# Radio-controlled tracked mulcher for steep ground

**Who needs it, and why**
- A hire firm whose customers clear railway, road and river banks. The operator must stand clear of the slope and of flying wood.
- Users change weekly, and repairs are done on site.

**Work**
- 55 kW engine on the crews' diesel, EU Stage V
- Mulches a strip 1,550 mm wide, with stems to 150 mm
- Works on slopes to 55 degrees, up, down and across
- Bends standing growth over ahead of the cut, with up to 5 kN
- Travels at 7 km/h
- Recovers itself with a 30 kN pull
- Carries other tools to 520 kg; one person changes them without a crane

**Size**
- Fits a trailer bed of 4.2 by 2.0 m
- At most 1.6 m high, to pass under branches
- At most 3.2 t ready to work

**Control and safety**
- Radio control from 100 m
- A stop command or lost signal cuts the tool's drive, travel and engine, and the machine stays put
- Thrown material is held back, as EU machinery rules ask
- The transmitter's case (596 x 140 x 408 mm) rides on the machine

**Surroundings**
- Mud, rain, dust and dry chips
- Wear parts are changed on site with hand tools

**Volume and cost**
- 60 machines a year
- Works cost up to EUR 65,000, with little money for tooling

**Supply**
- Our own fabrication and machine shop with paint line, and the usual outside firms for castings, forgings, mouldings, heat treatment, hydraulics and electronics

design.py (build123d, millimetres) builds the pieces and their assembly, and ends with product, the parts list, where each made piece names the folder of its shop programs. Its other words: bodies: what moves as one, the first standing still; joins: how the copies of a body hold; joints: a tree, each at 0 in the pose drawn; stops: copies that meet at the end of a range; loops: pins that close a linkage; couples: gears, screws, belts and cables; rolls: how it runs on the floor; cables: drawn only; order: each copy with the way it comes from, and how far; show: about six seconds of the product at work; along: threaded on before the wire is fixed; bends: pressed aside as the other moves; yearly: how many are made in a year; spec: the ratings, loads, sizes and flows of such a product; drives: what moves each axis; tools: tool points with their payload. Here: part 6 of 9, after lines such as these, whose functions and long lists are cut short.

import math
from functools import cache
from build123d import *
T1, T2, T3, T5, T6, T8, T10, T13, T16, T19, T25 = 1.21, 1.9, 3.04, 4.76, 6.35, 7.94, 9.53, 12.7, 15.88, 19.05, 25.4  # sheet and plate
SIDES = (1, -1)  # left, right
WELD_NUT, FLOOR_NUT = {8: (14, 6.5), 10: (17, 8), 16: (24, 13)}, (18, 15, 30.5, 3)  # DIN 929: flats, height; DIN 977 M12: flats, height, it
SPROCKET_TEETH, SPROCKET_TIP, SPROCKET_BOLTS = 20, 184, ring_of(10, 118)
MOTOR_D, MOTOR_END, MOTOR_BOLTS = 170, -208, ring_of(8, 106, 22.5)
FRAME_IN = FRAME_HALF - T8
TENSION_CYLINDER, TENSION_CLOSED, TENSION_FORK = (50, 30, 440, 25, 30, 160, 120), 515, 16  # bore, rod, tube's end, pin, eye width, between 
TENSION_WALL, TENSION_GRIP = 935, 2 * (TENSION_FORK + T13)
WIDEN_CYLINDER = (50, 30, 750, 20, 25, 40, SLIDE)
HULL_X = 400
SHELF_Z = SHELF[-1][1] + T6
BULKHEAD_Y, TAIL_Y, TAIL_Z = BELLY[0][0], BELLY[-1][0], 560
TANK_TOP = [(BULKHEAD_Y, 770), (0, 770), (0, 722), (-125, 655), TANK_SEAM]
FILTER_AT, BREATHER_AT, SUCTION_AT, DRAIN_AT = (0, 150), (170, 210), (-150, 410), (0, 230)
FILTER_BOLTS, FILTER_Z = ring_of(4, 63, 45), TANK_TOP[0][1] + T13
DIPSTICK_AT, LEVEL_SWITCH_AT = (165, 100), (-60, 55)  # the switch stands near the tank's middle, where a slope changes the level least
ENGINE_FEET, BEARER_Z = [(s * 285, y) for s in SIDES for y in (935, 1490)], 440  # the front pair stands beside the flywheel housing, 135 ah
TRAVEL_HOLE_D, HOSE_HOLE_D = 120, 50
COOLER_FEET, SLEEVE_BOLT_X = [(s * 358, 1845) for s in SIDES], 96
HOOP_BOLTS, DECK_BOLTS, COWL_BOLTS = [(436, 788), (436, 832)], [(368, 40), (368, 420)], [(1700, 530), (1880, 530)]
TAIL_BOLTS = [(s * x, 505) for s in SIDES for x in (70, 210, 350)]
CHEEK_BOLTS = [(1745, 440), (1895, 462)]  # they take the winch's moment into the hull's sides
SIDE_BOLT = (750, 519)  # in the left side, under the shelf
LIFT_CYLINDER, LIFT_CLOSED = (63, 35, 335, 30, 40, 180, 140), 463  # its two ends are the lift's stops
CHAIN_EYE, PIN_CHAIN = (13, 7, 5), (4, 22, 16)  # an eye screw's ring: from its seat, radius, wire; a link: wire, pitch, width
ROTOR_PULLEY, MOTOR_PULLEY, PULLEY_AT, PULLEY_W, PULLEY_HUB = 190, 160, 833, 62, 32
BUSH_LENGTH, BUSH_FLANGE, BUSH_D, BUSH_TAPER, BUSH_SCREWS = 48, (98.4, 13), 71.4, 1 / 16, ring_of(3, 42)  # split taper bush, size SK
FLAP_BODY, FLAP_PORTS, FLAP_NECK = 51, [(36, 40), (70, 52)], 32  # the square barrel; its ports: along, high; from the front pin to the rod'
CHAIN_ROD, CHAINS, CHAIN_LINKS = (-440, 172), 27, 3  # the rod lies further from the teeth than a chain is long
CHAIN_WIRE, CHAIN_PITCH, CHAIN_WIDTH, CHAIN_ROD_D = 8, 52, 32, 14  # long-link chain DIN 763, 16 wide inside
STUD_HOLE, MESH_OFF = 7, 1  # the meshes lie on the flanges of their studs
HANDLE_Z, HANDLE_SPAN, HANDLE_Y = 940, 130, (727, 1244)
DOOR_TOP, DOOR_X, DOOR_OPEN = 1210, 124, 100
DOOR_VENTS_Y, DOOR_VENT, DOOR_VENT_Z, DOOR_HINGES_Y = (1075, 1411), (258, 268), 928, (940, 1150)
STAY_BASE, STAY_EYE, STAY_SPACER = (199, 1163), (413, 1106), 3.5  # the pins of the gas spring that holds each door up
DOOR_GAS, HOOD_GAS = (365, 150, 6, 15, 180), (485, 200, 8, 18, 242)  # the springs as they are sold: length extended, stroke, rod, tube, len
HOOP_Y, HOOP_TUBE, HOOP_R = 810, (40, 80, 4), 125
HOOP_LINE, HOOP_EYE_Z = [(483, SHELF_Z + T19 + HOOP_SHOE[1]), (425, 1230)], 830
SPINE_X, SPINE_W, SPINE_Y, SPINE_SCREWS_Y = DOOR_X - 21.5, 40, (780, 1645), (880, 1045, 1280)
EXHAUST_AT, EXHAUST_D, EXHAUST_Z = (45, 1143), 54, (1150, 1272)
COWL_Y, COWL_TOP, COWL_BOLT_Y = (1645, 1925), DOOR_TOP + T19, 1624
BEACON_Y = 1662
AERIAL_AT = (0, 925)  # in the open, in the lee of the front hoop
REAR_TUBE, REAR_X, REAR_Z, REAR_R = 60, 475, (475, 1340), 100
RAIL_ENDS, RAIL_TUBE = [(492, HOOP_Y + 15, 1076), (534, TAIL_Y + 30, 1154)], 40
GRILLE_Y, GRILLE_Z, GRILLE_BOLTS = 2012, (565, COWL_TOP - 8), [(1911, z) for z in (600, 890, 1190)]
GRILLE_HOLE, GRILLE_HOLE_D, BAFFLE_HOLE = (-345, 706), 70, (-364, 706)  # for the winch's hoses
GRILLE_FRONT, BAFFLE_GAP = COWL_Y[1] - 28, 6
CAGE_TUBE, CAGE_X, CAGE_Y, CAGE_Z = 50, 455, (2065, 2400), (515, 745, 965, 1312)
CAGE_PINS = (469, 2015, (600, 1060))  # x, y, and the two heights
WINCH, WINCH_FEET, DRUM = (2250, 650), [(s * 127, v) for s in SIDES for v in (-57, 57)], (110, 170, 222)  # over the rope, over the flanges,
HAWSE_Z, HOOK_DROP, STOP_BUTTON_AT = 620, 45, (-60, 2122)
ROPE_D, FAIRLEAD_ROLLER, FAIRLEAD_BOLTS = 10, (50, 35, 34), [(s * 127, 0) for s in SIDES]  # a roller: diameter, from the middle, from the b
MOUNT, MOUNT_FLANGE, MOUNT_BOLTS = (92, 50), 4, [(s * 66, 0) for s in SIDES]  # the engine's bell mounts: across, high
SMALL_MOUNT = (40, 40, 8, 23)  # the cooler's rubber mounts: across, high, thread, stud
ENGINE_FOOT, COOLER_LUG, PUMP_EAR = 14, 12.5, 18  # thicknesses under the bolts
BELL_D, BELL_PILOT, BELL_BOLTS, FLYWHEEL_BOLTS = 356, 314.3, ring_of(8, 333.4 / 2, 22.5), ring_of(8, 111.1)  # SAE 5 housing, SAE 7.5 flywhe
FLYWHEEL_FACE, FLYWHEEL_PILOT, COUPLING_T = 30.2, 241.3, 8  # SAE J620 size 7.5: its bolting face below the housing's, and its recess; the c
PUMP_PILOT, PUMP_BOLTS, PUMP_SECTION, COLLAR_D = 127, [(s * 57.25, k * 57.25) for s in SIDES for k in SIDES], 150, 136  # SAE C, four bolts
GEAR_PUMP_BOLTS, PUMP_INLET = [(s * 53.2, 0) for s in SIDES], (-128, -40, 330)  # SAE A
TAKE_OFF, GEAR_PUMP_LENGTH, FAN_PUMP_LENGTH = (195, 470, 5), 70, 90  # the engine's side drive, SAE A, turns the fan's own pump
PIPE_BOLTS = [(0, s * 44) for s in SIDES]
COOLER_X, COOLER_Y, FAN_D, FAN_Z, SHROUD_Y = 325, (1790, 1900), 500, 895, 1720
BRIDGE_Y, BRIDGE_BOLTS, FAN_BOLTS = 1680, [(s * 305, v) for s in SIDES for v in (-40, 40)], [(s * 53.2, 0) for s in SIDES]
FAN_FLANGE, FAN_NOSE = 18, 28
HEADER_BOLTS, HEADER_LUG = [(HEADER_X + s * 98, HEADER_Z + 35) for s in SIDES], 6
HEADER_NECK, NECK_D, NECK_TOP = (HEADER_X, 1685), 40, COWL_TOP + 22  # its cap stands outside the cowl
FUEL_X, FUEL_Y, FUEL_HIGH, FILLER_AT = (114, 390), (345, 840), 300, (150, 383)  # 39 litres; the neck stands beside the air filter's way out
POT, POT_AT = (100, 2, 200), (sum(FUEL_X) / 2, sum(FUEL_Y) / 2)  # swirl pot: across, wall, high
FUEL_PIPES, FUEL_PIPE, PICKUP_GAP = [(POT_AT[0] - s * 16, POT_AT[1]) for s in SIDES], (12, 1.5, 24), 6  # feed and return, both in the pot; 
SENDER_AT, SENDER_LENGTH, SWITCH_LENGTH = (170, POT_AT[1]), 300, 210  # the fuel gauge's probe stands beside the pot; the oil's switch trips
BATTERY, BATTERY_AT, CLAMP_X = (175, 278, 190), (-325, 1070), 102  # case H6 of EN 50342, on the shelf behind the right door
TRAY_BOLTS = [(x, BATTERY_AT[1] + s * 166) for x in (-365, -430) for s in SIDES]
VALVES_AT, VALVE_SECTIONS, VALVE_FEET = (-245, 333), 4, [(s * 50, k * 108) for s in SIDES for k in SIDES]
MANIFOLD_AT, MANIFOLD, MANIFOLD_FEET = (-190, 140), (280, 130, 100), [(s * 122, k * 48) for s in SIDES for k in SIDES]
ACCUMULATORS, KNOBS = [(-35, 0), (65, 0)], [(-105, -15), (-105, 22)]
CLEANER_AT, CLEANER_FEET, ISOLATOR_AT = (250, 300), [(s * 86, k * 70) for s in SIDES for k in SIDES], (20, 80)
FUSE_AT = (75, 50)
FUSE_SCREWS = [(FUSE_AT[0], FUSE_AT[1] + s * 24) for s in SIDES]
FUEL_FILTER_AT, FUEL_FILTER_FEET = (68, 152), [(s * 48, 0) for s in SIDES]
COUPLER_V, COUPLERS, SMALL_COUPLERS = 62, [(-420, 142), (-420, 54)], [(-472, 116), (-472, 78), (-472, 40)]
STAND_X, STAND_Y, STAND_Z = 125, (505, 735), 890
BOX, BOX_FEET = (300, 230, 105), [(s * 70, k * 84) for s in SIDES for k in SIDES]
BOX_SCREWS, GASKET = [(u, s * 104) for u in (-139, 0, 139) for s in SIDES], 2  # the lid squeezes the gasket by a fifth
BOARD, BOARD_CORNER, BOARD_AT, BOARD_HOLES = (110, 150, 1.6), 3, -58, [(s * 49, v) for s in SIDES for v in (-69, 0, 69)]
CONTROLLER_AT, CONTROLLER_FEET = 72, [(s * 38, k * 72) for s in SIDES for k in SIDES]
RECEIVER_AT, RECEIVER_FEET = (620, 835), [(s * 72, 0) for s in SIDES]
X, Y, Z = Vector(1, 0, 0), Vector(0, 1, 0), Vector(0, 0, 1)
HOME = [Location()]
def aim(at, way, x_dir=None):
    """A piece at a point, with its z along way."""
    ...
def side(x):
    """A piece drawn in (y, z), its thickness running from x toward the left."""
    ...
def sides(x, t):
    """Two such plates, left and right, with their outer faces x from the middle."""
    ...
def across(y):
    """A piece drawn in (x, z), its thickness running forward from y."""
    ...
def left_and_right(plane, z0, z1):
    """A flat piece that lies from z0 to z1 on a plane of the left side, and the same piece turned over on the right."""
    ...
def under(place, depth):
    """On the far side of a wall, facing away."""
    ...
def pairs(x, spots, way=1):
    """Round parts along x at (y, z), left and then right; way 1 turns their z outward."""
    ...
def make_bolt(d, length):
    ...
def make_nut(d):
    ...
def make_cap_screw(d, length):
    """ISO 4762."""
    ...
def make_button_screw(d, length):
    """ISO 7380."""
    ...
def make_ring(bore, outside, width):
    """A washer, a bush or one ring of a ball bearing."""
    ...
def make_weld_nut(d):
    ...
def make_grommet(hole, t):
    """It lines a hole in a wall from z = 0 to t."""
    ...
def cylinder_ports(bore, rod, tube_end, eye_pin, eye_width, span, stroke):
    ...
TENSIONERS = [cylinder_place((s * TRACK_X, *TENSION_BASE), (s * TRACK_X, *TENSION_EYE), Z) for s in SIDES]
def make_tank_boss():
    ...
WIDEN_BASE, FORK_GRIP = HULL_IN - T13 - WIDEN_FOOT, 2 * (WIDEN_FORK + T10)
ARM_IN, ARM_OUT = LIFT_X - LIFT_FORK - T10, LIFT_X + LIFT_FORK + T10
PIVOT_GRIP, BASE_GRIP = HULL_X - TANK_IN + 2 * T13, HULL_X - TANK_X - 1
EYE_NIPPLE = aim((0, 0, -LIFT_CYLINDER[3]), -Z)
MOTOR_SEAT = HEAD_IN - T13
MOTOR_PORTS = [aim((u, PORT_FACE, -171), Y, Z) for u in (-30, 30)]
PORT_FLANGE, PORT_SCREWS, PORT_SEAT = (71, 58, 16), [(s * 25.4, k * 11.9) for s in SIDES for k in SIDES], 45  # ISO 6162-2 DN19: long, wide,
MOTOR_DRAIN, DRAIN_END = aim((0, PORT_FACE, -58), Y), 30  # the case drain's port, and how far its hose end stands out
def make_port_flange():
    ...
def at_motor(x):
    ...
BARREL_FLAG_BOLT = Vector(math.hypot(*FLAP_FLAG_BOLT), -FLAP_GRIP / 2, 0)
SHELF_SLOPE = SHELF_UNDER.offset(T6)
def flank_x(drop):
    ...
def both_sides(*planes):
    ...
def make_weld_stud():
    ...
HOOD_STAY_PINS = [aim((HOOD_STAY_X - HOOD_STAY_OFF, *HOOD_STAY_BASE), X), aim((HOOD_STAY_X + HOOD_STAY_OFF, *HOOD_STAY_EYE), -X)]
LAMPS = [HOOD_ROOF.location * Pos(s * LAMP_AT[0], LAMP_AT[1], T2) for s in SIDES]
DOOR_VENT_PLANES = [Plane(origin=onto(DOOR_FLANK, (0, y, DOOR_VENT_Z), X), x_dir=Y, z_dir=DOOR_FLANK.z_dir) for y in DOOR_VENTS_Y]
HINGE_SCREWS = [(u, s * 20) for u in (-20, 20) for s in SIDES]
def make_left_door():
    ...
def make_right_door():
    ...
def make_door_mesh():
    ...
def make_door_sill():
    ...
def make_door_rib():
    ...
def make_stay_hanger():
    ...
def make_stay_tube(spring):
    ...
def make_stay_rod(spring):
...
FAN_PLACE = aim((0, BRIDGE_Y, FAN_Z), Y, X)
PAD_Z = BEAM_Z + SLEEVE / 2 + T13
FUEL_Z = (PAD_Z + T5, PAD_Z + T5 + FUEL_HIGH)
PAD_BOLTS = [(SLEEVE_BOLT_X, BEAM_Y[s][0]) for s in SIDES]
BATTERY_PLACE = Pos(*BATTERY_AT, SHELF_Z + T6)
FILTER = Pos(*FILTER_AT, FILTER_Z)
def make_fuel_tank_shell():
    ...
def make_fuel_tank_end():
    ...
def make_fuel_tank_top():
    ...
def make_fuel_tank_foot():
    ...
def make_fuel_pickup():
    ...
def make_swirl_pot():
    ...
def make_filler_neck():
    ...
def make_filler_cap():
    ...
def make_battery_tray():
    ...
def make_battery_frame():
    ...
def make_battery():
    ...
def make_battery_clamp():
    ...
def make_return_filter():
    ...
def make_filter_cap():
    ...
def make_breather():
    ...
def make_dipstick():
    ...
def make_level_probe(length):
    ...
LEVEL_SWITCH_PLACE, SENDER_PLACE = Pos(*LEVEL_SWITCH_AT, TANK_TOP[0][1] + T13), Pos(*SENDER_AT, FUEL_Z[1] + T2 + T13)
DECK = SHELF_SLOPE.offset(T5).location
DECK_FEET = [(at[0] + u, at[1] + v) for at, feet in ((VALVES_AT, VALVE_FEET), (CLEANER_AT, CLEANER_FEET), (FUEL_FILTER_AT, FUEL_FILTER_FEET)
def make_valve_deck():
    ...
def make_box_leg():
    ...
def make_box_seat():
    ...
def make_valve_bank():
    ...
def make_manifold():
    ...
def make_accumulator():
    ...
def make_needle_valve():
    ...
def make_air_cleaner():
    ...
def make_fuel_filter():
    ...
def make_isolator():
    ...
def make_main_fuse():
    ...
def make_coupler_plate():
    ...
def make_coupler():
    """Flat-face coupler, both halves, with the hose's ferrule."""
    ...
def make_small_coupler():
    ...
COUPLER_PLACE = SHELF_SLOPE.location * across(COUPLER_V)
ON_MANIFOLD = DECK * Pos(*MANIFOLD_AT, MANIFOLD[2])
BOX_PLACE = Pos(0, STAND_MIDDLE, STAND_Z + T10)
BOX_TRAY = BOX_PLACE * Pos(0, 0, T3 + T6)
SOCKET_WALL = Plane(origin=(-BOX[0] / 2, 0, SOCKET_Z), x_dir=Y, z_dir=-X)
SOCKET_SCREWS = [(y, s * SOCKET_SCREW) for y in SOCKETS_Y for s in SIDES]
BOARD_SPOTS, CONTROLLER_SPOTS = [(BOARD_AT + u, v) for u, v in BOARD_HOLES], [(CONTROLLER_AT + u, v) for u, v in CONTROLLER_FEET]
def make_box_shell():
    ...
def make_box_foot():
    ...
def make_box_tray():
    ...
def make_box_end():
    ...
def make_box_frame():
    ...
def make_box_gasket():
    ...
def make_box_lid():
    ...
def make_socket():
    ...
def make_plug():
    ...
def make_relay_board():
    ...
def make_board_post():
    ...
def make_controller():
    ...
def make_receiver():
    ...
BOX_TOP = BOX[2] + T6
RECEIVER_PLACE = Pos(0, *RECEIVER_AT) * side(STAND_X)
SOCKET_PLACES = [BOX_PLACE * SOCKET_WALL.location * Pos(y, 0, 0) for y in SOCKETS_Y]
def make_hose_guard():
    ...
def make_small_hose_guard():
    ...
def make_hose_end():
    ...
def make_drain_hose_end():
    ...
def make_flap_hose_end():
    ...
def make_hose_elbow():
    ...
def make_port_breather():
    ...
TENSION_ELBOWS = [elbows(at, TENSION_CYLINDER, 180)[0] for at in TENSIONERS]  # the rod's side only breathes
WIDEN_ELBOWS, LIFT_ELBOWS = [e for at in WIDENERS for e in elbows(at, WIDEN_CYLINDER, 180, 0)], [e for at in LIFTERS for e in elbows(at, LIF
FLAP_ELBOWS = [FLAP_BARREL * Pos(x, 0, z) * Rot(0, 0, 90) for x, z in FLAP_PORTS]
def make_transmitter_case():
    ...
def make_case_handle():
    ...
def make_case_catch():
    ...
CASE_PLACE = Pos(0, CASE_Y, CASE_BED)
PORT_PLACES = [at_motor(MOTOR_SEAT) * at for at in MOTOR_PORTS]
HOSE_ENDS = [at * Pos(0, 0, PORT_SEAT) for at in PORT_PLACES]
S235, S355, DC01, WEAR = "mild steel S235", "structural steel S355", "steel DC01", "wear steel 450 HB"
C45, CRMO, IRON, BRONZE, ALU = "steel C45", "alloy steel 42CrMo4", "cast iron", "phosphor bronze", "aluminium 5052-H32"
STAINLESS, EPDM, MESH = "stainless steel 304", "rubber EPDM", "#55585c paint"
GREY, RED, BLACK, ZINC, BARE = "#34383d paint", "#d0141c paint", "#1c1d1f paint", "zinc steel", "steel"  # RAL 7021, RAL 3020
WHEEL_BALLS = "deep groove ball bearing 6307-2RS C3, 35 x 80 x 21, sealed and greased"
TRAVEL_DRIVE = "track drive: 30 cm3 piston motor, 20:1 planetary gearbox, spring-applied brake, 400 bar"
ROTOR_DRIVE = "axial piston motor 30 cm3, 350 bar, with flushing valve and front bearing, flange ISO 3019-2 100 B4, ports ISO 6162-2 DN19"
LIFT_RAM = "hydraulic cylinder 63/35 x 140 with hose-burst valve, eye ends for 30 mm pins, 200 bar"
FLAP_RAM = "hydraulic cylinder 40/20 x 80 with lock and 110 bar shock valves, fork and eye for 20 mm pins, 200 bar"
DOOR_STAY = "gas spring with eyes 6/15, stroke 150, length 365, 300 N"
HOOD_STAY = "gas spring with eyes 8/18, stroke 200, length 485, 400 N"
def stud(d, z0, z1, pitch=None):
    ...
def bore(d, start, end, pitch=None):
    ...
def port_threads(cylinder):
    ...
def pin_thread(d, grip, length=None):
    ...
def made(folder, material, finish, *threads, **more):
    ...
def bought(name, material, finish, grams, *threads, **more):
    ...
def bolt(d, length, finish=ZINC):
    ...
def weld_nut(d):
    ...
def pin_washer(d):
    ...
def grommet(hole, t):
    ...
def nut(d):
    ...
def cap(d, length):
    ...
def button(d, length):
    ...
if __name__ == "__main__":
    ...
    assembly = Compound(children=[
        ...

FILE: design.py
        *[place * make_nut(8) for place in [under(at, T2) for at in LAMPS]],  # Small mount nut
        *[place * make_left_door() for place in HOME],  # Left door
        *[place * make_right_door() for place in HOME],  # Right door
        *[place * make_weld_stud() for place in [under(at, 0) for at in DOOR_STUDS]],  # Mesh stud
        *[place * make_door_rib() for place in [aim((0, y, 0), -Y * s, X * s) for s in SIDES for y in DOOR_HINGES_Y]],  # Door rib
        *[place * make_door_mesh() for place in both_sides(*DOOR_VENT_PLANES)],  # Door mesh
        *[place * make_nut(6) for place in [under(at, MESH_OFF + T1) for at in DOOR_STUDS]],  # Mesh nut
        *[place * make_door_sill() for place in sides(flank_x(DOOR_TOP - SHELF_Z - 28) - 0.05, T5)],  # Door sill
        *[place * make_fixed_hinge_leaf() for place in DOOR_HINGES],  # Fixed hinge leaf
        *[place * make_moving_hinge_leaf() for place in DOOR_HINGES],  # Moving hinge leaf
        *[place * make_button_screw(6, 12) for place in [at * Pos(u, v, -4) for at in DOOR_HINGES for u, v in HINGE_SCREWS[:2]]],  # Button screw M6
        *[place * make_button_screw(6, 12) for place in [at * Pos(u, v, -4) for at in DOOR_HINGES for u, v in HINGE_SCREWS[2:]]],  # Button screw M6
        *[place * make_stay_tube(DOOR_GAS) for place in stay_places()],  # Stay tube
        *[place * make_stay_rod(DOOR_GAS) for place in stay_places(DOOR_GAS[0])],  # Stay rod
        *[place * make_shoulder_screw(6) for place in stay_pins(STAY_BASE, HANGER_FACE, -1)],  # Shoulder screw
        *[place * make_shoulder_screw(6) for place in stay_pins(STAY_EYE, RIB_FACE, 1)],  # Shoulder screw
        *[place * make_ring(6.2, 10, STAY_SPACER) for place in stay_pins(STAY_BASE, RIB_FACE, 1)],  # Stay spacer
        *[place * make_ring(6.2, 10, STAY_SPACER) for place in stay_pins(STAY_EYE, RIB_FACE, 1)],  # Stay spacer
        *[place * make_nut(5) for place in stay_pins(STAY_EYE, RIB_FACE - T5, -1)],  # Stay nut
        *[place * make_nut(6) for place in [under(at * Pos(u, v, -7), T2) for at in DOOR_HINGES for u, v in HINGE_SCREWS[2:]]],  # Hinge nut
        under(HOOD_STAY_PINS[1], T5) * make_nut(6),  # Hinge nut-15
        *[place * make_hoop_foot() for place in HOOP_FEET],  # Hoop foot
        *[place * make_hoop_shoe() for place in [aim((s * HOOP_LINE[0][0], HOOP_Y, SHELF_Z + T19), Z, X * s) for s in SIDES]],  # Hoop shoe
        Pos(0, HOOP_Y, 0) * make_front_hoop(),  # Front hoop-1
        *[place * make_hoop_gusset() for place in [at for y in (HOOP_Y - 40, HOOP_Y + 40 + T5) for at in left_and_right(Plane(across(y)), 0, T5)]],  # Hoop gusset
        *[place * make_front_rail_stud() for place in rail_studs(RAIL_ENDS[0])],  # Front rail stud
        *[place * make_spine_beam() for place in [Pos(s * SPINE_X, 0, DOOR_TOP - T19) for s in SIDES]],  # Spine beam
        *[place * make_stay_hanger() for place in left_and_right(Plane(across(HANGER_FACE + T10)), 0, T10)],  # Stay hanger
        *[place * make_bolt(16, 45) for place in [Pos(s * x, y, SHELF_Z + T19) for s in SIDES for x, y in HOOP_BOLTS]],  # Hoop bolt
        Pos(0, 0, DOOR_TOP) * make_spine_cover(),  # Spine cover-1
        Pos(*AERIAL_AT, DOOR_TOP + T2) * make_aerial(),  # Aerial-1
        under(Pos(*AERIAL_AT, DOOR_TOP), 0) * make_bush_nut(12, 17),  # Aerial nut-1
        *[place * make_button_screw(6, 12) for place in [Pos(s * SPINE_X, y, DOOR_TOP + T2) for s in SIDES for y in SPINE_SCREWS_Y]],  # Button screw M6
        *[place * make_cowl() for place in HOME],  # Cowl
        side(0) * make_fan_guard(),  # Fan guard-1
        *[place * make_spine_pad() for place in [Pos(s * SPINE_X, COWL_BOLT_Y, COWL_TOP - T19) for s in SIDES]],  # Spine pad
        *[place * make_bolt(8, 12) for place in pairs(HULL_X + T3, COWL_BOLTS)],  # Cowl bolt
        aim((HULL_X, *SIDE_BOLT), X) * make_bolt(8, 12),  # Cowl bolt-5
        *[place * make_bolt(10, 40) for place in [Pos(s * SPINE_X, COWL_BOLT_Y, COWL_TOP + T3) for s in SIDES]],  # Spine bolt
        Pos(0, BEACON_Y, COWL_TOP + T3) * make_beacon_base(),  # Beacon base-1
        Pos(0, BEACON_Y, COWL_TOP + T3 + 12) * make_beacon_lens(),  # Beacon lens-1
        *[place * make_button_screw(6, 16) for place in [Pos(x, y, COWL_TOP + T3 + 4) for x, y in BEACON_SCREWS]],  # Beacon screw
        *[place * make_nut(6) for place in [aim((x, y, COWL_TOP), -Z) for x, y in BEACON_SCREWS]],  # Beacon nut
        Pos(0, TAIL_Y + REAR_TUBE / 2, 0) * make_rear_hoop(),  # Rear hoop-1
        Pos(0, TAIL_Y + REAR_TUBE / 2, TAIL_BOLTS[0][1]) * side(0) * make_hoop_cross_tube(),  # Hoop cross tube-1
        *[place * make_rear_rail_stud() for place in rail_studs(RAIL_ENDS[1])],  # Rear rail stud
        *[place * make_cage_lug() for place in [Pos(s * CAGE_PINS[0], CAGE_PINS[1], z - T13) for s in SIDES for z in CAGE_PINS[2]]],  # Cage lug
        *[place * make_bolt(10, 25) for place in [aim((x, TAIL_Y + 5, z), Y) for x, z in TAIL_BOLTS]],  # Tail bolt
        *[place * make_tail_cheek() for place in sides(HULL_X + T13, T13)],  # Tail cheek
        *[place * make_bolt(16, 45) for place in pairs(HULL_X + T13, CHEEK_BOLTS)],  # Hoop bolt
        *[place * make_rear_grille() for place in HOME],  # Rear grille
        across(GRILLE_Y) * Pos(GRILLE_HOLE) * make_grommet(GRILLE_HOLE_D, T2),  # Grille grommet-1
        *[place * make_bolt(8, 16) for place in pairs(HULL_X + T3, GRILLE_BOLTS)],  # Short bolt M8
        *[place * make_weld_nut(8) for place in pairs(HULL_X - T2, GRILLE_BOLTS, -1)],  # Grille nut
        across(GRILLE_FRONT) * make_cooler_baffle(),  # Cooler baffle-1
        across(GRILLE_FRONT) * Pos(BAFFLE_HOLE) * make_grommet(HOSE_HOLE_D, T2),  # Baffle grommet-1
        *[place * make_side_rail() for place in rail_places(0)],  # Side rail
        *[place * make_rail_end() for place in rail_ends(ROD_END_REACH)],  # Rail end
        *[place * make_rod_eye() for place in rail_ends(0)],  # Rod eye
        *[place * make_rod_ball() for place in rail_studs(*RAIL_ENDS)],  # Rod ball
        *[place * make_nut(16) for place in [under(at, 0) for at in rail_ends(ROD_END_REACH)]],  # Jam nut
        *[place * make_ring_pin() for place in rail_studs(*RAIL_ENDS, out=14.8)],  # Ring pin
        *[place * make_cage_post() for place in [Pos(s * CAGE_X, CAGE_Y[0], 0) for s in SIDES]],  # Cage post
        *[place * make_cage_bar() for place in [Pos(0, y, z) * side(0) for y, z in ((CAGE_Y[0], CAGE_Z[0]), (CAGE_Y[0], CAGE_Z[3] - CAGE_TUBE / 2), (CAGE_Y[1], CAGE_Z[0]), (CAGE_Y[1], CAGE_Z[1] - 15))]],  # Cage bar
        *[place * make_cage_sill() for place in [aim((s * CAGE_X, CAGE_Y[0] + CAGE_TUBE / 2, CAGE_Z[0]), Y, Z) for s in SIDES]],  # Cage sill
        *[place * make_cage_stub() for place in [aim((s * CAGE_X, CAGE_Y[1], CAGE_Z[0]), Z, -Y) for s in SIDES]],  # Cage stub
        *[place * make_cage_brace() for place in [aim((s * CAGE_X, CAGE_Y[1], CAGE_Z[1]), BRACE_RUN, X.cross(BRACE_RUN)) for s in SIDES]],  # Cage brace
        Pos(0, 0, CAGE_Z[3]) * make_cage_cap(),  # Cage cap-1
        Pos(0, 0, TRAY_Z) * make_winch_tray(),  # Winch tray-1
        across(HAWSE_Y + T13) * make_hawse_plate(),  # Hawse plate-1
        FAIRLEAD_PLACE * make_fairlead(),  # Fairlead-1
        *[place * make_tow_plate() for place in sides(CAGE_X + CAGE_TUBE / 2 + T10, T10)],  # Tow plate
        *[place * make_cage_lug() for place in [Pos(s * CAGE_PINS[0], CAGE_PINS[1], z) * Rot(0, 0, 180) for s in SIDES for z in CAGE_PINS[2]]],  # Cage lug
        *[place * make_bolt(16, 45) for place in [Pos(s * CAGE_PINS[0], CAGE_PINS[1], z + T13) for s in SIDES for z in CAGE_PINS[2]]],  # Hoop bolt
        *[place * make_nut(16) for place in [under(Pos(s * CAGE_PINS[0], CAGE_PINS[1], z), T13) for s in SIDES for z in CAGE_PINS[2]]],  # Nut M16
        Pos(0, *WINCH) * make_winch(),  # Winch-1
        Pos(0, *WINCH) * side(0) * make_winch_drum(),  # Winch drum-1
        *[place * make_bolt(12, 30) for place in [under(Pos(x, WINCH[0] + v, TRAY_Z), 0) for x, v in WINCH_FEET]],  # Bolt M12
        *[place * make_bolt(12, 30) for place in [FAIRLEAD_PLACE * Pos(u, v, 6) for u, v in FAIRLEAD_BOLTS]],  # Bolt M12
        Pos(0, 0, -HOOK_DROP) * aim(HOOK_AT, -Y, X) * make_hook(),  # Hook-1
        Pos(*STOP_BUTTON_AT, CAGE_Z[3] + T5) * make_stop_button(),  # Stop button-1
        under(Pos(*STOP_BUTTON_AT, CAGE_Z[3]), 0) * make_bush_nut(22, 27),  # Stop button nut-1
        *[place * make_engine_mount() for place in [Pos(x, y, BEARER_Z) for x, y in ENGINE_FEET]],  # Rubber mount
        *[place * make_rubber_mount(*SMALL_MOUNT) for place in [Pos(x, y, z) for z in (TAIL_Z, COOLER_Z[1]) for x, y in COOLER_FEET]],  # Small rubber mount
        *[place * make_nut(8) for place in [aim((x, y, z), -Z) for z in (TAIL_Z - T8, COOLER_Z[1] - COOLER_LUG) for x, y in COOLER_FEET]],  # Small mount nut

        ENGINE_PLACE * make_engine(),  # Engine-1
        BELL_PLACE * make_flywheel(),  # Flywheel-1
        *[place * make_bolt(12, 25) for place in [Pos(x, y, MOUNT_TOP + ENGINE_FOOT) for x, y in ENGINE_FEET]],  # Mount bolt
        BELL_PLACE * make_coupling(),  # Coupling-1
        *[place * make_cap_screw(8, 20) for place in [BELL_PLACE * Pos(u, v, COUPLING_T - FLYWHEEL_FACE) for u, v in FLYWHEEL_BOLTS]],  # Coupling screw
        BELL_PLACE * make_centring_disc(),  # Centring disc-1
        BELL_PLACE * make_pump_flange(),  # Pump flange-1
        *[place * make_bolt(10, 30) for place in [PUMP_PLACE * Pos(at) for at in BELL_BOLTS]],  # Pump flange bolt
        PUMP_PLACE * make_triple_pump(),  # Triple pump-1
        PUMP_PLACE * make_pump_shaft(),  # Pump shaft-1
        *[place * make_cap_screw(12, 45) for place in [PUMP_PLACE * Pos(u, v, PUMP_EAR) for u, v in PUMP_BOLTS]],  # Socket screw M12
        PUMP_PLACE * Pos(0, 0, PUMP_LENGTH) * make_gear_pump(GEAR_PUMP_LENGTH),  # Gear pump-1
        FAN_PUMP_PLACE * make_gear_pump(FAN_PUMP_LENGTH),  # Fan pump-1
        *[place * make_cap_screw(10, 30) for place in [at * Pos(u, v, 12) for at in (PUMP_PLACE * Pos(0, 0, PUMP_LENGTH), FAN_PUMP_PLACE) for u, v in GEAR_PUMP_BOLTS]],  # Motor screw
        PIPE_PLACE * make_pipe_flange(),  # Pipe flange-1
        PIPE_PLACE * Pos(0, 0, 1) * make_tail_pipe(),  # Tail pipe-1
        *[place * make_bolt(8, 20) for place in [PIPE_PLACE * Pos(u, v, T6) for u, v in PIPE_BOLTS]],  # Bolt M8
        Pos(*EXHAUST_AT, EXHAUST_Z[1]) * make_rain_cap(),  # Rain cap-1
        *[place * make_cooler() for place in HOME],  # Cooler
        *[place * make_bolt(8, 20) for place in [Pos(x, y, COOLER_Z[0] + COOLER_LUG) for x, y in COOLER_FEET]],  # Bolt M8
        *[place * make_bolt(8, 10) for place in [Pos(x, y, COWL_TOP + T3) for x, y in COOLER_FEET]],  # Cooler top bolt
        *[place * make_expansion_tank() for place in HOME],  # Expansion tank
        Pos(*HEADER_NECK, NECK_TOP) * make_pressure_cap(),  # Pressure cap-1
        *[place * make_bolt(8, 20) for place in [across(SHROUD_Y - HEADER_LUG) * Pos(at) for at in HEADER_BOLTS]],  # Bolt M8
        Pos(0, 0, FAN_Z) * make_fan_bridge(),  # Fan bridge-1
        *[place * make_bolt(8, 16) for place in [across(SHROUD_Y - T5) * Pos(u, FAN_Z + v) for u, v in BRIDGE_BOLTS]],  # Short bolt M8
        FAN_PLACE * make_fan_motor(),  # Fan motor-1
        FAN_PLACE * Pos(0, 0, FAN_NOSE) * make_fan_grille(),  # Fan grille-1
        FAN_PLACE * make_fan(),  # Fan-1
        *[place * make_cap_screw(10, 20) for place in [under(FAN_PLACE * Pos(u, v), T5) for u, v in FAN_BOLTS]],  # Fan motor screw
        side(FUEL_X[0]) * make_fuel_tank_shell(),  # Fuel tank shell-1
        *[place * make_fuel_tank_end() for place in [side(x) for x in (FUEL_X[0] + 3, FUEL_X[1] - 3 - T2)]],  # Fuel tank end
        Pos(0, 0, FUEL_Z[1]) * make_fuel_tank_top(),  # Fuel tank top-1
        *[place * make_fuel_tank_foot() for place in [Pos(0, y, PAD_Z) for _, y in PAD_BOLTS]],  # Fuel tank foot
        Pos(*POT_AT, FUEL_Z[0] + T2) * make_swirl_pot(),  # Swirl pot-1
        *[place * make_fuel_pickup() for place in [Pos(x, y, FUEL_Z[0] + T2 + PICKUP_GAP) for x, y in FUEL_PIPES]],  # Fuel pickup
        Pos(*FILLER_AT, FUEL_Z[1]) * make_filler_neck(),  # Filler neck-1
        Pos(*FILLER_AT, FUEL_Z[1]) * make_filler_cap(),  # Filler cap-1
        SENDER_PLACE * Pos(0, 0, -T13) * make_tank_boss(),  # Tank boss-6
        SENDER_PLACE * make_level_probe(SENDER_LENGTH),  # Fuel sender-1
        *[place * make_bolt(10, 16) for place in [Pos(x, y, PAD_Z + T5) for x, y in PAD_BOLTS]],  # Pad bolt
        *[place * make_bolt(10, 16) for place in [Pos(x + u, y, BEARER_Z + MOUNT_FLANGE) for x, y in ENGINE_FEET for u, _ in MOUNT_BOLTS]],  # Pad bolt
        Pos(0, 0, SHELF_Z) * make_battery_tray(),  # Battery tray-1
        BATTERY_PLACE * make_battery_frame(),  # Battery frame-1
        BATTERY_PLACE * make_battery(),  # Battery-1
        BATTERY_PLACE * Pos(0, 0, BATTERY[2]) * make_battery_clamp(),  # Battery clamp-1
        *[place * make_cap_screw(8, 200) for place in [BATTERY_PLACE * Pos(s * CLAMP_X, 0, BATTERY[2] + T6) for s in SIDES]],  # Battery bolt
        FILTER * make_return_filter(),  # Return filter-1
        FILTER * make_filter_cap(),  # Filter cap-1
        *[place * make_bolt(8, 20) for place in [FILTER * Pos(u, v, 10) for u, v in FILTER_BOLTS]],  # Bolt M8
        Pos(*BREATHER_AT, TANK_TOP[0][1] + T13) * make_breather(),  # Breather-1
        Pos(*DIPSTICK_AT, TANK_TOP[0][1] + T13) * make_dipstick(),  # Dipstick-1
        LEVEL_SWITCH_PLACE * make_level_probe(SWITCH_LENGTH),  # Oil level switch-1
        SHELF_SLOPE.location * make_valve_deck(),  # Valve deck-1
        *[place * make_box_leg() for place in sides(STAND_X, T6)],  # Box leg
        Pos(0, 0, STAND_Z - T5) * make_box_seat(),  # Box seat-1
        *[place * make_weld_nut(8) for place in [under(DECK * Pos(at), T5) for at in DECK_FEET]],  # Deck weld nut
        *[place * make_bolt(10, 20) for place in [DECK * Pos(s * x, v) for s in SIDES for x, v in DECK_BOLTS]],  # Deck bolt
        DECK * Pos(VALVES_AT) * make_valve_bank(),  # Valve bank-1
        DECK * Pos(MANIFOLD_AT) * make_manifold(),  # Manifold-1
        *[place * make_accumulator() for place in [ON_MANIFOLD * Pos(at) for at in ACCUMULATORS]],  # Accumulator
        *[place * make_needle_valve() for place in [ON_MANIFOLD * Pos(at) for at in KNOBS]],  # Needle valve
        DECK * Pos(CLEANER_AT) * make_air_cleaner(),  # Air cleaner-1
        DECK * Pos(FUEL_FILTER_AT) * make_fuel_filter(),  # Fuel filter-1
        *[place * make_bolt(8, 25) for place in [DECK * Pos(u, v, 10) for u, v in DECK_FEET]],  # Unit bolt
        *[place * make_bolt(8, 25) for place in [Pos(x, y, SHELF_Z + T6) for x, y in TRAY_BOLTS]],  # Unit bolt
        DECK * Pos(ISOLATOR_AT) * make_isolator(),  # Isolator-1
        under(DECK * Pos(ISOLATOR_AT), T5) * make_bush_nut(22, 27),  # Isolator nut-1
        DECK * Pos(FUSE_AT) * make_main_fuse(),  # Main fuse-1
        *[place * make_button_screw(4, 8) for place in [DECK * Pos(u, v, 3.5) for u, v in FUSE_SCREWS]],  # Small screw
        COUPLER_PLACE * make_coupler_plate(),  # Coupler plate-1
        *[place * make_coupler() for place in [COUPLER_PLACE * Pos(u, v, T8) for u, v in COUPLERS]],  # Coupler
        *[place * make_small_coupler() for place in [COUPLER_PLACE * Pos(u, v, T8) for u, v in SMALL_COUPLERS]],  # Small coupler
        *[place * make_bush_nut(27, 36) for place in [under(COUPLER_PLACE * Pos(at), 0) for at in COUPLERS]],  # Coupler nut
        *[place * make_bush_nut(16, 22) for place in [under(COUPLER_PLACE * Pos(at), 0) for at in SMALL_COUPLERS]],  # Small coupler nut
        BOX_PLACE * make_box_shell(),  # Box shell-1
        *[place * make_box_end() for place in [BOX_PLACE * across(y) for y in (T3 - BOX[1] / 2, BOX[1] / 2)]],  # Box end
        *[place * make_box_foot() for place in [BOX_PLACE * Pos(u, 0, -T10) for u, _ in BOX_FEET[::2]]],  # Box foot
        BOX_PLACE * Pos(0, 0, T3) * make_box_tray(),  # Box tray-1
        BOX_PLACE * Pos(0, 0, BOX[2]) * make_box_frame(),  # Box frame-1
        *[place * make_button_screw(6, 12) for place in [under(BOX_PLACE * Pos(at), T10 + T5) for at in BOX_FEET]],  # Button screw M6
        BOX_PLACE * Pos(0, 0, BOX_TOP) * make_box_gasket(),  # Box gasket-1
        BOX_PLACE * Pos(0, 0, BOX_TOP + 0.8 * GASKET) * make_box_lid(),  # Box lid-1
        *[place * make_button_screw(5, 12) for place in [BOX_PLACE * Pos(u, v, BOX_TOP + 0.8 * GASKET + T3) for u, v in BOX_SCREWS]],  # Box lid screw
        *[place * make_socket() for place in SOCKET_PLACES],  # Socket
        *[place * make_plug() for place in SOCKET_PLACES],  # Plug
        *[place * make_button_screw(4, 8) for place in [under(BOX_PLACE * SOCKET_WALL.location * Pos(at), T3) for at in SOCKET_SCREWS] + [BOX_TRAY * Pos(u, v, 10 + BOARD[2]) for u, v in BOARD_SPOTS]],  # Small screw
        *[place * make_button_screw(4, 10) for place in [BOX_TRAY * Pos(u, v, 5) for u, v in CONTROLLER_SPOTS]],  # Controller screw
        *[place * make_board_post() for place in [BOX_TRAY * Pos(u, v) for u, v in BOARD_SPOTS]],  # Board post
        BOX_TRAY * Pos(BOARD_AT, 0, 10) * make_relay_board(),  # Relay board-1
        BOX_TRAY * Pos(CONTROLLER_AT, 0) * make_controller(),  # Controller-1
        RECEIVER_PLACE * make_receiver(),  # Receiver-1
        *[place * make_button_screw(6, 12) for place in [RECEIVER_PLACE * Pos(u, v, 5) for u, v in RECEIVER_FEET]],  # Button screw M6
        *[place * make_port_flange() for place in PORT_PLACES],  # Port flange
        *[place * make_cap_screw(10, 30) for place in [at * Pos(u, v, PORT_FLANGE[2]) for at in PORT_PLACES for u, v in PORT_SCREWS]],  # Motor screw
        *[place * make_hose_end() for place in HOSE_ENDS],  # Hose end
        at_motor(MOTOR_SEAT) * MOTOR_DRAIN * make_drain_hose_end(),  # Drain hose end-1
        *[place * make_hose_elbow() for place in WIDEN_ELBOWS],  # Hose elbow
        *[place * make_hose_elbow() for place in TENSION_ELBOWS],  # Hose elbow
        *[place * make_port_breather() for place in [at * Pos(cylinder_ports(*TENSION_CYLINDER)[1]) for at in TENSIONERS]],  # Port breather
        *[place * make_hose_elbow() for place in LIFT_ELBOWS],  # Hose elbow
        *[place * make_flap_hose_end() for place in FLAP_ELBOWS],  # Flap hose end
        *[place * make_hose_guard() for place in HOME],  # Hose guard
        *[place * make_small_hose_guard() for place in HOME],  # Small hose guard
        CASE_PLACE * make_transmitter_case(),  # Transmitter case-1
        CASE_PLACE * make_case_handle(),  # Case handle-1
        *[place * make_case_catch() for place in [CASE_PLACE * Rot(0, 0, turn) for turn in (180, 0)]],  # Case catch
    ])

# A standard fastener that serves in several places stands here once.
PIECES = {
    "Rubber track": bought("rubber track 400 x 55 x 80, high-grip lugs, steel cords and cores", "rubber", "#2b2c2e rubber", 152000),
    "Outer frame plate": made("outer_frame_plate", S355, GREY),
    "Inner frame plate": made("inner_frame_plate", S355, GREY),
    "Frame roof": made("frame_roof", S355, GREY),
    "Tension wall": made("tension_wall", S355, GREY),
    "Tension lug": made("tension_lug", S355, GREY),
    "Yoke rail": made("yoke_rail", S355, GREY),
    "Carrier bracket": made("carrier_bracket", S355, GREY),
    "Slide beam": made("slide_beam", S355, GREY),
    "Pad shim": bought("shim ring DIN 988 25 x 35 x 1.5", "steel", "steel", 6),
    "Slide pad": made("slide_pad", BRONZE, "bronze"),
    "Widening lug": made("widening_lug", S355, GREY),
    "Oval cover": made("oval_cover", S355, GREY),
    "Oval cover screw": button(8, 16),
    "Lashing swivel": bought("swivel lashing point M16, 4 t", "steel", "black paint", 900, stud(16, 0, -28)),
    "Lashing ring": bought("swivel lashing point M16, 4 t", "steel", "#f0562a paint", 450),
    "Nut M16": nut(16),
    "Track roller": made("track_roller", C45, BLACK),
    "Roller axle": made("roller_axle", C45, BARE),
    "Wheel bearing inner": bought(WHEEL_BALLS, "bearing steel", "steel", 170),
    "Wheel bearing outer": bought(WHEEL_BALLS, "bearing steel", "steel", 290),
    "Wheel seal": bought("cassette seal 45 x 80 x 12 for mud, with dust lips and its own wear sleeve, nbr", "rubber NBR", "black rubber", 95),
    "Roller sleeve": made("roller_sleeve", C45, ZINC),
    "Idler sleeve": made("idler_sleeve", C45, ZINC),
    "Axle shim": made("axle_shim", STAINLESS, "steel"),
    "Short bolt M16": bolt(16, 30),
    "Inner roller bolt": bolt(16, 40),
    "Idler hub": made("idler_hub", S355, BLACK),
    "Idler disc": made("idler_disc", S355, BLACK),
    "Idler axle": made("idler_axle", C45, BARE),
    "Yoke arm": made("yoke_arm", S355, GREY),
    "Yoke bridge": made("yoke_bridge", S355, GREY),
    "Yoke lug": made("yoke_lug", S355, GREY),
    "Idler screw": bought("countersunk socket screw M16 x 35, class 10.9, zinc flake, with locking patch", "steel, class 10.9", ZINC, 62, stud(16, -9, -35)),
    "Tension barrel": bought("hydraulic cylinder 50/30 x 120, eye ends for 25 mm pins, 200 bar", "steel", GREY, 4600, *port_threads(TENSION_CYLINDER)),
    "Tension rod": bought("hydraulic cylinder 50/30 x 120, eye ends for 25 mm pins, 200 bar", "steel, hard chromed", "chrome", 2200),
    "Tension pin": made("tension_pin", CRMO, ZINC, pin_thread(25, TENSION_GRIP)),
    "Tension pin washer": pin_washer(16),
    "Travel motor": bought(TRAVEL_DRIVE, "cast iron", BLACK, 27000, *[bore(16, (u, v, -FRAME_IN), (u, v, 24 - FRAME_IN)) for u, v in MOTOR_BOLTS]),
    "Travel hub": bought(TRAVEL_DRIVE, "cast iron", GREY, 24000, *[bore(12, (u, v, -T25 / 2), (u, v, -T25 / 2 - 22)) for u, v in SPROCKET_BOLTS]),
    "Travel motor bolt": bolt(16, 40),
    "Sprocket": made("sprocket", WEAR, BLACK),
    "Sprocket bolt": bolt(12, 45),
    "Hull floor": made("hull_floor", S355, GREY),
    "Bulkhead": made("bulkhead", S355, GREY),
    "Left hull side": made("left_hull_side", S355, GREY),
    "Right hull side": made("right_hull_side", S355, GREY),
    "Sleeve": made("sleeve", S355, GREY),
    "Sleeve pad": made("sleeve_pad", S355, GREY),
    "Tail deck": made("tail_deck", S355, GREY),
    "Widening pad": made("widening_pad", S355, GREY),
    "Engine bearer": made("engine_bearer", S355, GREY),
    "Bearer gusset": made("bearer_gusset", S355, GREY),
    "Suction stub": made("suction_stub", S355, GREY),
    "Tank bottom": made("tank_bottom", S355, GREY),
    "Tank side": made("tank_side", S355, GREY),
    "Tank top": made("tank_top", S355, GREY),
    "Case tray": made("case_tray", S355, GREY),
    "Tank boss": made("tank_boss", S355, GREY, bore(20, (0, 0, 0), (0, 0, T13), 1.5)),
    "Drain well": made("drain_well", S355, GREY),
    "Filter boss": made("filter_boss", S355, GREY),
    "Hinge lug": made("hinge_lug", S355, GREY),
    "Pivot boss": made("pivot_boss", S355, GREY),
    "Cylinder pad": made("cylinder_pad", S355, GREY),
    "Cylinder spacer": made("cylinder_spacer", S355, GREY),
    "Left shelf": made("left_shelf", S355, GREY),
    "Right shelf": made("right_shelf", S355, GREY),
    "Hoop seat": made("hoop_seat", S355, GREY),
    "Apron": made("apron", S235, RED),
    "Floor weld nut": bought("hexagon weld nut with flange M12, DIN 977", "mild steel", "steel", 34, bore(12, (0, 0, 0), (0, 0, FLOOR_NUT[1]))),
    "Hull weld nut": weld_nut(10),
    "Drain ring": bought("flat sealing ring DIN 7603 20 x 24 x 1.5, copper, for M20", "copper", "copper", 2),
    "Drain plug": bought("screw plug DIN908 M20x1.5, steel, hexagon socket 10", "mild steel S235", ZINC, 42, stud(20, -2.25, -14, 1.5)),
    "Oil drain": bought("oil drain valve M20 x 1.5 with hose tail and cap", "brass", "brass", 140, stud(20, 0, -22, 1.5)),
    "Cheek weld nut": weld_nut(16),
    "Large grommet": grommet(TRAVEL_HOLE_D, T8),
    "Grommet": grommet(HOSE_HOLE_D, T8),
    "Belly guard": made("belly_guard", S355, GREY),
    "Bolt M12": bolt(12, 30),
    "Wear shim": made("wear_shim", STAINLESS, "steel"),
    "Wear strip": made("wear_strip", BRONZE, "bronze"),
    "Short bolt M8": bolt(8, 16),
    "Widening barrel": bought("hydraulic cylinder 50/30 x 400 with lock valve, eye ends for 20 mm pins, 200 bar", "steel", GREY, 8200, *port_threads(WIDEN_CYLINDER)),
    "Widening rod": bought("hydraulic cylinder 50/30 x 400 with lock valve, eye ends for 20 mm pins, 200 bar", "steel, hard chromed", "chrome", 3600),
    "Fork pin": made("fork_pin", CRMO, ZINC, pin_thread(20, FORK_GRIP)),
    "Fork pin washer": pin_washer(12),
    "Nut M12": nut(12),
    "Tool plate": made("tool_plate", S355, GREY),
    "Hitch hook": made("hitch_hook", S355, GREY),
    "Hitch tongue": made("hitch_tongue", S355, GREY),
    "Lift beam": made("lift_beam", S355, GREY),
    "Lift tube": made("lift_tube", S355, GREY),
    "Lift arm": made("lift_arm", S355, GREY),
    "Pivot tube": made("pivot_tube", S355, GREY),
    "Pivot bush": bought("wrapped composite bush 30 x 34 x 30", "steel, PTFE lined", "bronze", 45),
    "Pivot pin": made("pivot_pin", CRMO, ZINC, pin_thread(30, PIVOT_GRIP)),
    "Lift base pin": made("lift_base_pin", CRMO, ZINC),
    "Pin flag": made("pin_flag", S355, ZINC),
    "Lift eye pin": made("lift_eye_pin", CRMO, ZINC, pin_thread(30, ARM_OUT - ARM_IN)),
    "Lift pin washer": pin_washer(20),
    "Lift pin nut": nut(20),
    "Lift barrel": bought(LIFT_RAM, "steel", GREY, 5800, *port_threads(LIFT_CYLINDER), bore(6, EYE_NIPPLE.position, EYE_NIPPLE.position + Z * 8)),
    "Lift rod": bought(LIFT_RAM, "steel, hard chromed", "chrome", 3600),
    "Head housing": made("head_housing", WEAR, GREY),
    "Housing knuckle": made("housing_knuckle", S355, GREY),
    "Short knuckle": made("short_knuckle", S355, GREY),
    "Long knuckle": made("long_knuckle", S355, GREY),
    "Right head side": made("right_head_side", S355, GREY),
    "Left head side": made("left_head_side", S355, GREY),
    "Head tube": made("head_tube", S355, GREY),
    "Head web": made("head_web", S355, GREY),
    "Chain lug": made("chain_lug", S355, GREY),
    "Head plate": made("head_plate", S355, GREY),
    "Hitch ear": made("hitch_ear", S355, GREY),
    "Hitch bar": made("hitch_bar", S355, GREY),
    "Hitch cap": made("hitch_cap", S355, GREY),
    "Pin guide": made("pin_guide", S355, GREY),
    "Lock pin": made("lock_pin", CRMO, ZINC),
    "Spring cotter": bought("R-clip (spring cotter) of 3.5 mm spring wire for a 20 mm pin, zinc plated", "spring steel", ZINC, 16, flexible=True),
    "Eye screw": bought("small eye screw M8, zinc plated", "steel", ZINC, 14, stud(8, 0, -12)),
    "Pin chain": bought(f"keeper chain {PIN_CHAIN[0]} x {PIN_CHAIN[1]}, three links, the end ones to open, zinc plated", "steel", ZINC, 20),
    "Belt case upper": made("belt_case_upper", S235, GREY),
    "Belt case lower": made("belt_case_lower", S235, GREY),
    "Frame post": made("frame_post", S235, GREY),
    "Lid frame": made("lid_frame", S235, GREY),
    "Frame screw": bought("countersunk socket screw M6 x 16, class 10.9, zinc flake, with locking patch", "steel, class 10.9", ZINC, 4, stud(6, -4, -16)),
    "Grease cup": made("grease_cup", S235, BLACK),
    "Deflector front": made("deflector_front", S355, GREY),
    "Deflector top": made("deflector_top", S355, GREY),
    "Bearing guard lower": made("bearing_guard_lower", S355, GREY),
    "Bearing guard upper": made("bearing_guard_upper", S355, GREY),
    "Tension stop": made("tension_stop", S355, GREY),
    "Grease nipple": bought("cone-head lubricator M6, zinc plated", "steel", ZINC, 3, stud(6, 0, -5)),
    "Belt lid": made("belt_lid", S235, RED),
    "Lid screw": button(8, 12),
    "Counter cutter": made("counter_cutter", WEAR, BLACK),
    "Cutter bolt": bolt(12, 20, GREY),
    "Skid runner": made("skid_runner", WEAR, GREY),
    "Skid plate": made("skid_plate", S355, GREY),
    "Skid rib": made("skid_rib", S355, GREY),
    "Skid bolt": bolt(12, 20, GREY),
    "Chain rod": made("chain_rod", CRMO, BARE),
    "Chain spacer": made("chain_spacer", S235, GREY),
    "Chain": bought(f"long-link chain DIN 763 {CHAIN_WIRE} x {CHAIN_PITCH}, {CHAIN_LINKS} links, zinc plated", "steel", ZINC, 175),
    "Rotor drum": made("rotor_drum", S355, BLACK),
    "Rotor disc": made("rotor_disc", S355, BLACK),
    "Tool holder": made("tool_holder", S355, BLACK),
    "Depth limiter": made("depth_limiter", WEAR, BLACK),
    "Tooth": made("tooth", CRMO, "blackened steel"),
    "Carbide tip": bought("tungsten carbide tip 16 x 22 x 8", "tungsten carbide", "#8a8d90 paint", 30),
    "Tooth bolt": cap(12, 55),
    "Drive stub": made("drive_stub", CRMO, BARE),
    "Idle stub": made("idle_stub", CRMO, BARE),
    "Socket screw M12": cap(12, 45),
    "Bearing housing": made("bearing_housing", C45, GREY),
    "Wrap ring": made("wrap_ring", S355, GREY),
    "Bearing housing bolt": bolt(12, 45, GREY),
    "Rotor seal": bought("rotary shaft seal 60 x 80 x 8, DIN 3760 type AS with dust lip, nbr", "rubber NBR", "black rubber", 35),
    "Rotor bearing outer": bought("spherical roller bearing 22210 E, 50 x 90 x 23", "bearing steel", "steel", 250),
    "Bearing shim": bought("shim ring DIN 988 70 x 90 x 2", "steel", "steel", 39),
    "Rotor bearing inner": bought("spherical roller bearing 22210 E, 50 x 90 x 23", "bearing steel", "steel", 380),
    "Bearing cap": made("bearing_cap", S235, GREY),
    "Seal cover": made("seal_cover", C45, GREY),
    "Bearing cap bolt": bolt(6, 16, GREY),
    "Seal cover bolt": button(6, 20),
    "Line fitting": bought("straight fitting M6 for a 4 mm grease line", "brass", "chrome", 6, stud(6, 0, -5)),
    "Pulley spacer": made("pulley_spacer", C45, BARE),
    "Rotor key": bought("parallel key DIN6885 A 14 x 9 x 40, steel C45", "steel C45", "steel", 33),
    "Rotor pulley": made("rotor_pulley", IRON, "blackened steel"),
    "Shaft washer": made("shaft_washer", S355, ZINC),
    "Motor plate": made("motor_plate", S355, GREY),
    "Belt tension bolt": bolt(6, 45),
    "Rotor motor": bought(ROTOR_DRIVE, "cast iron", BLACK, 13500, *[bore(10, (at * Pos(u, v)).position, (at * Pos(u, v, -18)).position) for at in MOTOR_PORTS for u, v in PORT_SCREWS],
        bore(22, MOTOR_DRAIN.position, (MOTOR_DRAIN * Pos(0, 0, -16)).position, 1.5)),
    "Rotor motor shaft": bought(ROTOR_DRIVE, "steel", "steel", 1500, bore(10, (0, 0, PULLEY_AT + BUSH_LENGTH - 1 - MOTOR_SEAT), (0, 0, PULLEY_AT + BUSH_LENGTH - 26 - MOTOR_SEAT))),
    "Motor screw": cap(10, 30),
    "Motor key": bought("parallel key DIN6885 A 8 x 7 x 40, steel C45", "steel C45", "steel", 17),
    "Motor pulley": made("motor_pulley", IRON, "blackened steel"),
    "Rotor bush": bought("split taper bush SK, 45 mm bore with keyway, 790 N m", "ductile iron", "blackened steel", 1050),
    "Motor bush": bought("split taper bush SK, 30 mm bore with keyway, 790 N m", "ductile iron", "blackened steel", 1350),
    "Bush screw": cap(8, 30),
    "Motor washer": bought("shaft end washer 11 x 40 x 4", "steel", ZINC, 35),
    "Motor end bolt": bolt(10, 25),
    "V belt": bought("high-power cogged V-belt XPB 1180, 16.3 x 13, matched set", "rubber", "black rubber", 210, flexible=True),
    "Flap skin": made("flap_skin", S355, RED),
    "Flap cheek": made("flap_cheek", S355, RED),
    "Flap knuckle": made("flap_knuckle", S355, RED),
    "Flap rod": made("flap_rod", C45, BARE),
    "Flap rod bolt": bolt(12, 25),
    "Clevis plate": made("clevis_plate", S355, RED),
    "Clevis lug": made("clevis_lug", S355, RED),
    "Flap pin": made("flap_pin", CRMO, ZINC),
    "Stand plate": made("stand_plate", S355, GREY),
    "Stand lug": made("stand_lug", S355, GREY),
    "Stand bolt": bought("countersunk socket screw DIN 7991 M12 x 35, class 10.9, zinc flake", "steel, class 10.9", ZINC, 34, stud(12, -6.5, -35)),

    "Flap barrel": bought(FLAP_RAM, "steel", RED, 3300, *[bore(12, (x, 0, z), (x, 0, z - 10), 1.5) for x, z in FLAP_PORTS], bore(8, BARREL_FLAG_BOLT, BARREL_FLAG_BOLT + Y * 14)),
    "Flap piston rod": bought(FLAP_RAM, "steel, hard chromed", "chrome", 620),
    "Flap rod eye": bought(FLAP_RAM, "steel", RED, 250),
    "Push bracket": made("push_bracket", S355, RED),
    "Leg rib": made("leg_rib", S355, RED),
    "Push strut": made("push_strut", S355, RED),
    "Strut rib": made("strut_rib", S355, RED),
    "Strut spacer": made("strut_spacer", S355, RED),
    "Push tube": made("push_tube", S355, RED),
    "Push flange": made("push_flange", S355, RED),
    "Push bar bolt": bolt(12, 35),
    "Leg screw": {"bought": "ISO10642 M12x40", "finish": ZINC},
    "Strut bolt": bolt(12, 45),
    "Hood skin": made("hood_skin", DC01, RED),
    "Hood front": made("hood_front", DC01, RED),
    "Hood corner": made("hood_corner", DC01, RED),
    "Left hood cheek": made("left_hood_cheek", DC01, RED),
    "Right hood cheek": made("right_hood_cheek", DC01, RED),
    "Hose scoop": made("hose_scoop", DC01, RED),
    "Scoop end": made("scoop_end", DC01, RED),
    "Mesh stud": bought("flanged welding stud M6 x 12", "mild steel", "steel", 4, stud(6, MESH_OFF, 12)),
    "Top mesh": made("top_mesh", DC01, MESH),
    "Front mesh": made("front_mesh", DC01, MESH),
    "Corner mesh": made("corner_mesh", DC01, MESH),
    "Left mesh": made("left_mesh", DC01, MESH),
    "Right mesh": made("right_mesh", DC01, MESH),
    "Mesh nut": nut(6),
    "Hinge leaf": made("hinge_leaf", S355, BLACK),
    "Hinge arm": made("hinge_arm", S355, BLACK),
    "Leaf washer": bought("body washer 8.4 x 28 x 2, zinc plated", "steel", ZINC, 9),
    "Hinge rod": made("hinge_rod", C45, ZINC),
    "Hinge rod bolt": bolt(6, 12),
    "Hood stay lug": made("hood_stay_lug", S355, GREY),
    "Hood rib": made("hood_rib", S235, RED),
    "Hood stay tube": bought(HOOD_STAY, "mild steel S235", BLACK, 170),
    "Hood stay rod": bought(HOOD_STAY, "steel C35", "chrome", 110),
    "Hood stay screw": bought("shoulder screw 8 x 12, M6, ISO 7379, 12.9", "steel, class 12.9", "blackened steel", 12, stud(6, 0, -11)),
    "Handle": bought("bow handle, 130 mm between two M6 holes", "aluminium", BLACK, 60, *[bore(6, (u, 0, 0), (u, 0, 12)) for u in (0, HANDLE_SPAN)]),
    "Handle bolt": bolt(6, 12),
    "Latch anchor": bought("rubber T-handle draw latch, 130 mm", "steel", ZINC, 30, stud(6, 0, -7)),
    "Latch handle": bought("rubber T-handle draw latch, 130 mm", "rubber EPDM", "black rubber", 30),
    "Latch keeper": bought("forked keeper for a rubber draw latch, M6 stud", "steel", BLACK, 45, stud(6, 0, -10)),
    "Lamp": bought("LED work light bar 12 V 18 W, IP67", "aluminium", BLACK, 380, stud(8, 0, -14)),
    "Lamp lens": bought("LED work light bar 12 V 18 W, IP67", "PC", "#e8ecef plastic", 20),
    "Left door": made("left_door", DC01, RED),
    "Right door": made("right_door", DC01, RED),
    "Door rib": made("door_rib", S235, RED),
    "Door mesh": made("door_mesh", DC01, MESH),
    "Door sill": made("door_sill", S355, GREY),
    "Fixed hinge leaf": bought("cabinet hinge 60 x 64, 6 mm pin, opens to a stop at 100 degrees", "stainless steel", BLACK, 70),
    "Moving hinge leaf": bought("cabinet hinge 60 x 64, 6 mm pin, opens to a stop at 100 degrees", "stainless steel", BLACK, 60),
    "Button screw M6": button(6, 12),
    "Stay tube": bought(DOOR_STAY, "mild steel S235", BLACK, 90),
    "Stay rod": bought(DOOR_STAY, "steel C35", "chrome", 47),
    "Shoulder screw": bought("shoulder screw 6 x 10, M5, ISO 7379, 12.9", "steel, class 12.9", "blackened steel", 6, stud(5, 0, -9.5)),
    "Stay spacer": bought("spacer 6.2 x 10 x 3.5", "PA6", "black plastic", 1),
    "Stay nut": nut(5),
    "Hinge nut": nut(6),
    "Hoop foot": made("hoop_foot", S355, GREY),
    "Hoop shoe": made("hoop_shoe", S355, GREY),
    "Front hoop": made("front_hoop", S235, GREY),
    "Hoop gusset": made("hoop_gusset", S355, GREY),
    "Front rail stud": made("front_rail_stud", S355, GREY),
    "Spine beam": made("spine_beam", S355, GREY),
    "Stay hanger": made("stay_hanger", S355, GREY),
    "Hoop bolt": bolt(16, 45),
    "Spine cover": made("spine_cover", DC01, RED),
    "Aerial": bought("low dome aerial 2.4 GHz, IP67, M12 stud, with coaxial lead", "ASA", "black plastic", 120, stud(12, 0, -14, 1)),
    "Aerial nut": bought("bulkhead locknut M12 x 1", "steel", ZINC, 6, bore(12, (0, 0, 0), (0, 0, 6), 1)),
    "Cowl": made("cowl", S235, GREY),
    "Fan guard": made("fan_guard", S235, GREY),
    "Spine pad": made("spine_pad", S355, GREY),
    "Cowl bolt": bolt(8, 12),
    "Spine bolt": bolt(10, 40),
    "Beacon base": bought("amber LED beacon 12 V 10 W, low profile", "PC", "black plastic", 200),
    "Beacon lens": bought("amber LED beacon 12 V 10 W, low profile", "PC", "#f07810 plastic", 120),
    "Beacon screw": button(6, 16),
    "Beacon nut": nut(6),
    "Rear hoop": made("rear_hoop", S235, GREY),
    "Hoop cross tube": made("hoop_cross_tube", S355, GREY),
    "Rear rail stud": made("rear_rail_stud", S355, GREY),
    "Cage lug": made("cage_lug", S355, GREY),
    "Tail bolt": bolt(10, 25),
    "Tail cheek": made("tail_cheek", S355, GREY),
    "Rear grille": made("rear_grille", DC01, RED),
    "Grille grommet": grommet(GRILLE_HOLE_D, T2),
    "Grille nut": weld_nut(8),
    "Cooler baffle": made("cooler_baffle", DC01, RED),
    "Baffle grommet": grommet(HOSE_HOLE_D, T2),
    "Side rail": made("side_rail", S355, GREY),
    "Rail end": made("rail_end", S355, GREY, bore(16, (0, 0, 0), (0, 0, T19))),
